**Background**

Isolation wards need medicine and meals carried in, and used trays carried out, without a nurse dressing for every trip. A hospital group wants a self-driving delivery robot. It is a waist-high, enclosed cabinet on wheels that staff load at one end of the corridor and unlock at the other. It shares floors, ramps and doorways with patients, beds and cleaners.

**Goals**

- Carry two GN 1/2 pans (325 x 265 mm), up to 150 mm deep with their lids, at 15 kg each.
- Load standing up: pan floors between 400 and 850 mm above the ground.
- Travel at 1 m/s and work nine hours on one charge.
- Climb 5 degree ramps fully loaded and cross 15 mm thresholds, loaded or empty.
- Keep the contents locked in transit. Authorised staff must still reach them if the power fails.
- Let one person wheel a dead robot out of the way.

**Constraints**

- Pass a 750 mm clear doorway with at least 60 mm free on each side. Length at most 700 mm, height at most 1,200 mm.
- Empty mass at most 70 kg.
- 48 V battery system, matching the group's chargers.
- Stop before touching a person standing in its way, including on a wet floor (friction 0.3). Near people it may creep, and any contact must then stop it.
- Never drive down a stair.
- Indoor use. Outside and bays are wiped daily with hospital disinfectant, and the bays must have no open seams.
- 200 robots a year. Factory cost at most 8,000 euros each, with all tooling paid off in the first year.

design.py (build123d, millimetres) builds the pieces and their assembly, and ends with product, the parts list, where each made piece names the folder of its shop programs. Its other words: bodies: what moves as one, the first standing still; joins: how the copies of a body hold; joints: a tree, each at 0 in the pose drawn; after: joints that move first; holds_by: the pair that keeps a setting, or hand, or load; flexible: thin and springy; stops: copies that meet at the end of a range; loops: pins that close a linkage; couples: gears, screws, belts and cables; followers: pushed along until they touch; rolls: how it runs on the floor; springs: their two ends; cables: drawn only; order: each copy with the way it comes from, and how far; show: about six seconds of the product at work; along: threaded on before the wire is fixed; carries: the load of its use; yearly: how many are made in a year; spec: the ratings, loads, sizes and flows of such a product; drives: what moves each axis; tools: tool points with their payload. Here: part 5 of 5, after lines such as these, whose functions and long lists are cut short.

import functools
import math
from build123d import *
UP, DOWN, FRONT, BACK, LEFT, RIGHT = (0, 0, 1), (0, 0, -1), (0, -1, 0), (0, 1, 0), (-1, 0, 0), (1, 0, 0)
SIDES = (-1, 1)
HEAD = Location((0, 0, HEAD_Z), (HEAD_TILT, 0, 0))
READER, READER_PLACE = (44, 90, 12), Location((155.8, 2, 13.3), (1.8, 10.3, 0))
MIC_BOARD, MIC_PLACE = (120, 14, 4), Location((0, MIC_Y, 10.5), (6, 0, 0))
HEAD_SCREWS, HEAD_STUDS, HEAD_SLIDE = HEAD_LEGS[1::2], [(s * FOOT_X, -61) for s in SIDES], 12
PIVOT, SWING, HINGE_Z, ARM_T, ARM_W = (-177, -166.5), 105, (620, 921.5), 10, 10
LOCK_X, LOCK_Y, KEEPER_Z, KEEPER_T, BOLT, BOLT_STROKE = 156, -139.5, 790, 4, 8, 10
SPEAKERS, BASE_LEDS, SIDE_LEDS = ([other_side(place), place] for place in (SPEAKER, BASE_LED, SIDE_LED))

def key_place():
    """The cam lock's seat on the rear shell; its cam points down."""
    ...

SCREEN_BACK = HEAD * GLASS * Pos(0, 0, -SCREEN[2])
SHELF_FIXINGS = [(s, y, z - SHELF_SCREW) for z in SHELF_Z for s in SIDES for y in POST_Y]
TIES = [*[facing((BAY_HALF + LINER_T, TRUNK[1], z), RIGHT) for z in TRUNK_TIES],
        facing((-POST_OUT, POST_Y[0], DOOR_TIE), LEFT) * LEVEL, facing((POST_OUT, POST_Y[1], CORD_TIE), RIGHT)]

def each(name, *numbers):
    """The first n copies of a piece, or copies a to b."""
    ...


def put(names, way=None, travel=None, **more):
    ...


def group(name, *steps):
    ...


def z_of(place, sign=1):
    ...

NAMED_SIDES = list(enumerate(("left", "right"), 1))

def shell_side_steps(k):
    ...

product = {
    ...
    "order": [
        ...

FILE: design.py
        group("cabinet", put("Cabinet floor-1"), put(each("Post", 4) + each("Cover stud", 5, 6), UP, 20), put(each("Post screw", 4), DOWN, 25), put(each("Cover stud screw", 5, 6), UP, 20),
              *[put([f"Slot nut-{k}" for k in range(first, 9, 2)], UP, 400) for first in (1, 2)],
              put("@lock", FRONT, 30), put(each("Lock plate screw", 2), FRONT, 40),
              put("Liner-1", FRONT, 350), put("Liner-2", FRONT, 350), *[put(f"@shelf {k}", FRONT, 350) for k in (1, 2, 3)],
              *[put([f"{name}-{k}" for k, fixing in enumerate(SHELF_FIXINGS, 1) if fixing[0] == s], (s, 0, 0), 35) for name in ("Shelf washer", "Shelf screw") for s in SIDES],
              put("@roof", UP, 20), put(each("Post screw", 5, 8), UP, 25), *[put(f"Cable tie-{k}", z_of(tie), 10) for k, tie in enumerate(TIES, 1)], put("Cord knob-1", RIGHT, 30)),
        put("@cabinet", UP, 30), put(each("Riser washer", 4), UP, 15), put(each("Riser screw", 4), UP, 60),
        put(["Computer-1", "Radio-1", "Stop bracket-1"], UP, 20), put(each("Roof screw", 4) + each("Stop screw", 2), UP, 50),
        put(each("Standoff", 7, 10), UP, 15), put("Control board-1", UP, 20), put(each("Board screw", 7, 10), UP, 15),
        group("hinge", put("Hinge bracket-1"), put("Hinge bush-1", UP, 15)), put("@hinge", LEFT, 30), put(each("Hinge screw", 2), LEFT, 30),
        group("door panel", put("Door panel-1"), put(["Upper hinge arm-1", "Lower hinge arm-1", "Keeper-1"], FRONT, 40), put(each("Arm screw", 6) + each("Keeper screw", 2), BACK, 20),
              put("Door gasket-1", BACK, 35)),
        group("lock stile", put("Lock stile-1"), put(each("Door dowel", 5, 8), LEFT, 15)),
        group("door", put("Hinge stile-1"), put(each("Door dowel", 4), RIGHT, 15), put(["Door sill-1", *each("Door rib", 3)], RIGHT, 20), put("@lock stile", RIGHT, 20), put("LED backing-1", BACK, 20),
              put(each("LED board", 5, 6), FRONT, 70), put("Door light-1", FRONT, 15), put(["Lower door skin-1", "Upper door skin-1"], FRONT, 60),
              put("Badge-1", FRONT, 10), put([*each("Door insert", 8), "Magnet-1"], BACK, 15), put("@door panel", BACK, 25), put(each("Door screw", 8), BACK, 15)),
        put("@door", FRONT, 330, aside={"Lock bolt-1": [0, 0, -BOLT_STROKE]}),
        put(["Hinge pin-1", "Pivot screw-1", "Stay screw-1"], UP, 35), put("Pin clip-1", LEFT, 15),
        put("@camera 2", UP, 20), put(each("Camera foot screw", 2), UP, 50),
        group("front shell", put("Front shell-1"), put("Front shell rib-1", DOWN, 20), put("Notch window-1", FRONT, 10), *shell_side_steps(1), *shell_side_steps(2)),
        put("@front shell", FRONT, 300), put(each("Shell screw", 6), UP, 15),
        group("screen", put("Screen bracket-1"), put(each("Clinch nut", 3, 4), UP, 15), put("Screen-1", z_of(SCREEN_BACK), 20), put(each("Screen screw", 4), z_of(SCREEN_BACK, -1), 100)),
        group("head", put("Head cover-1"), put(["Screen gasket-1", *each("Screen rail", 2), "Reader holder-1", "Microphone holder-1"], z_of(HEAD, -1), 50),
              put("Card reader-1", z_of(HEAD * READER_PLACE, -1), 30), put("Microphone array-1", z_of(HEAD * MIC_PLACE, -1), 20), put(each("Head insert", 4), z_of(SCREEN_BACK, -1), 15),
              put("@screen", z_of(SCREEN_BACK, -1), 50), put(each("Rail screw", 4), z_of(SCREEN_BACK, -1), 100), put("Screen bezel-1", z_of(HEAD), 15)),
        put("@head", path=[[0, -HEAD_SLIDE, 0], [0, 0, 100]]), put(each("Head screw", 2), DOWN, 15),
        group("rear shell", put("Rear shell-1"), put("Rear shell rib-1", DOWN, 20), put(each("Screw cup", 4), FRONT, 20), put(["Stop body-1", "Stop button-1"], BACK, 25),
              put("Stop nut-1", FRONT, 25), put("Stop contacts-1", FRONT, 15), put(["Cam lock barrel-1", "Cam lock plug-1"], z_of(key_place()), 30),
              *[put(name, z_of(key_place(), -1), 25) for name in ("Cam lock nut-1", "Cam lock tongue-1")]),
        # The key turns the tongue clear of the roof while the shell goes on
        put("@rear shell", BACK, 220), put(each("Cup screw", 4), BACK, 60),
        group("sensor panel", put("Sensor panel-1"), put("Sonar collar-1", BACK, 30), put("Sonar-1", BACK, 40)),
        *[step for k, side in NAMED_SIDES for step in (
            group(f"light {k}", put(f"{side.title()} light box-1"), put(f"LED board-{k}", z_of(BASE_LEDS[k - 1]), 40)),
            group(f"speaker {k}", put(f"{side.title()} speaker cup-1"), put(f"Speaker-{k}", z_of(SPEAKERS[k - 1], -1), 15),
                  put(each("Speaker screw", 4 * k - 3, 4 * k), z_of(SPEAKERS[k - 1], -1), 40)))],
        group("front skirt", put("Front skirt-1"), put("Front skirt rib-1", DOWN, 30),
              *[put(f"@{unit} {k}", BACK, 340) for unit in ("light", "speaker") for k in (1, 2)],
              put("@sensor panel", FRONT, 80), put(["Left base light-1", "Right base light-1"], FRONT, 80)),
        put("@front skirt", FRONT, 350), put(each("Skirt screw", 2), UP, 20),
        group("rear skirt", put("Rear skirt-1"), put("Rear skirt rib-1", DOWN, 30), put("Fan duct-1", FRONT, 30), put("Fan-1", FRONT, 20),
              put(each("Fan screw", 4), FRONT, 30)),
        put("@rear skirt", BACK, 260), put(each("Skirt screw", 3, 4), UP, 20),
    ],
    "show": [
        {"move": {"roll": 700}, "seconds": 2}, {"light": True, "seconds": 0.4}, {"move": {"bolt": BOLT_STROKE}, "seconds": 0.4},
        {"move": {"door": SWING}, "seconds": 1.4}, {"move": {"door": 0}, "seconds": 1.2}, {"move": {"bolt": 0}, "seconds": 0.4}, {"move": {"roll": 1100}, "seconds": 1.2},
    ],
    "spec": {"grams": 58300, "size": [None, 560, 1050], "volts": 48, "run_hours": 9},
}
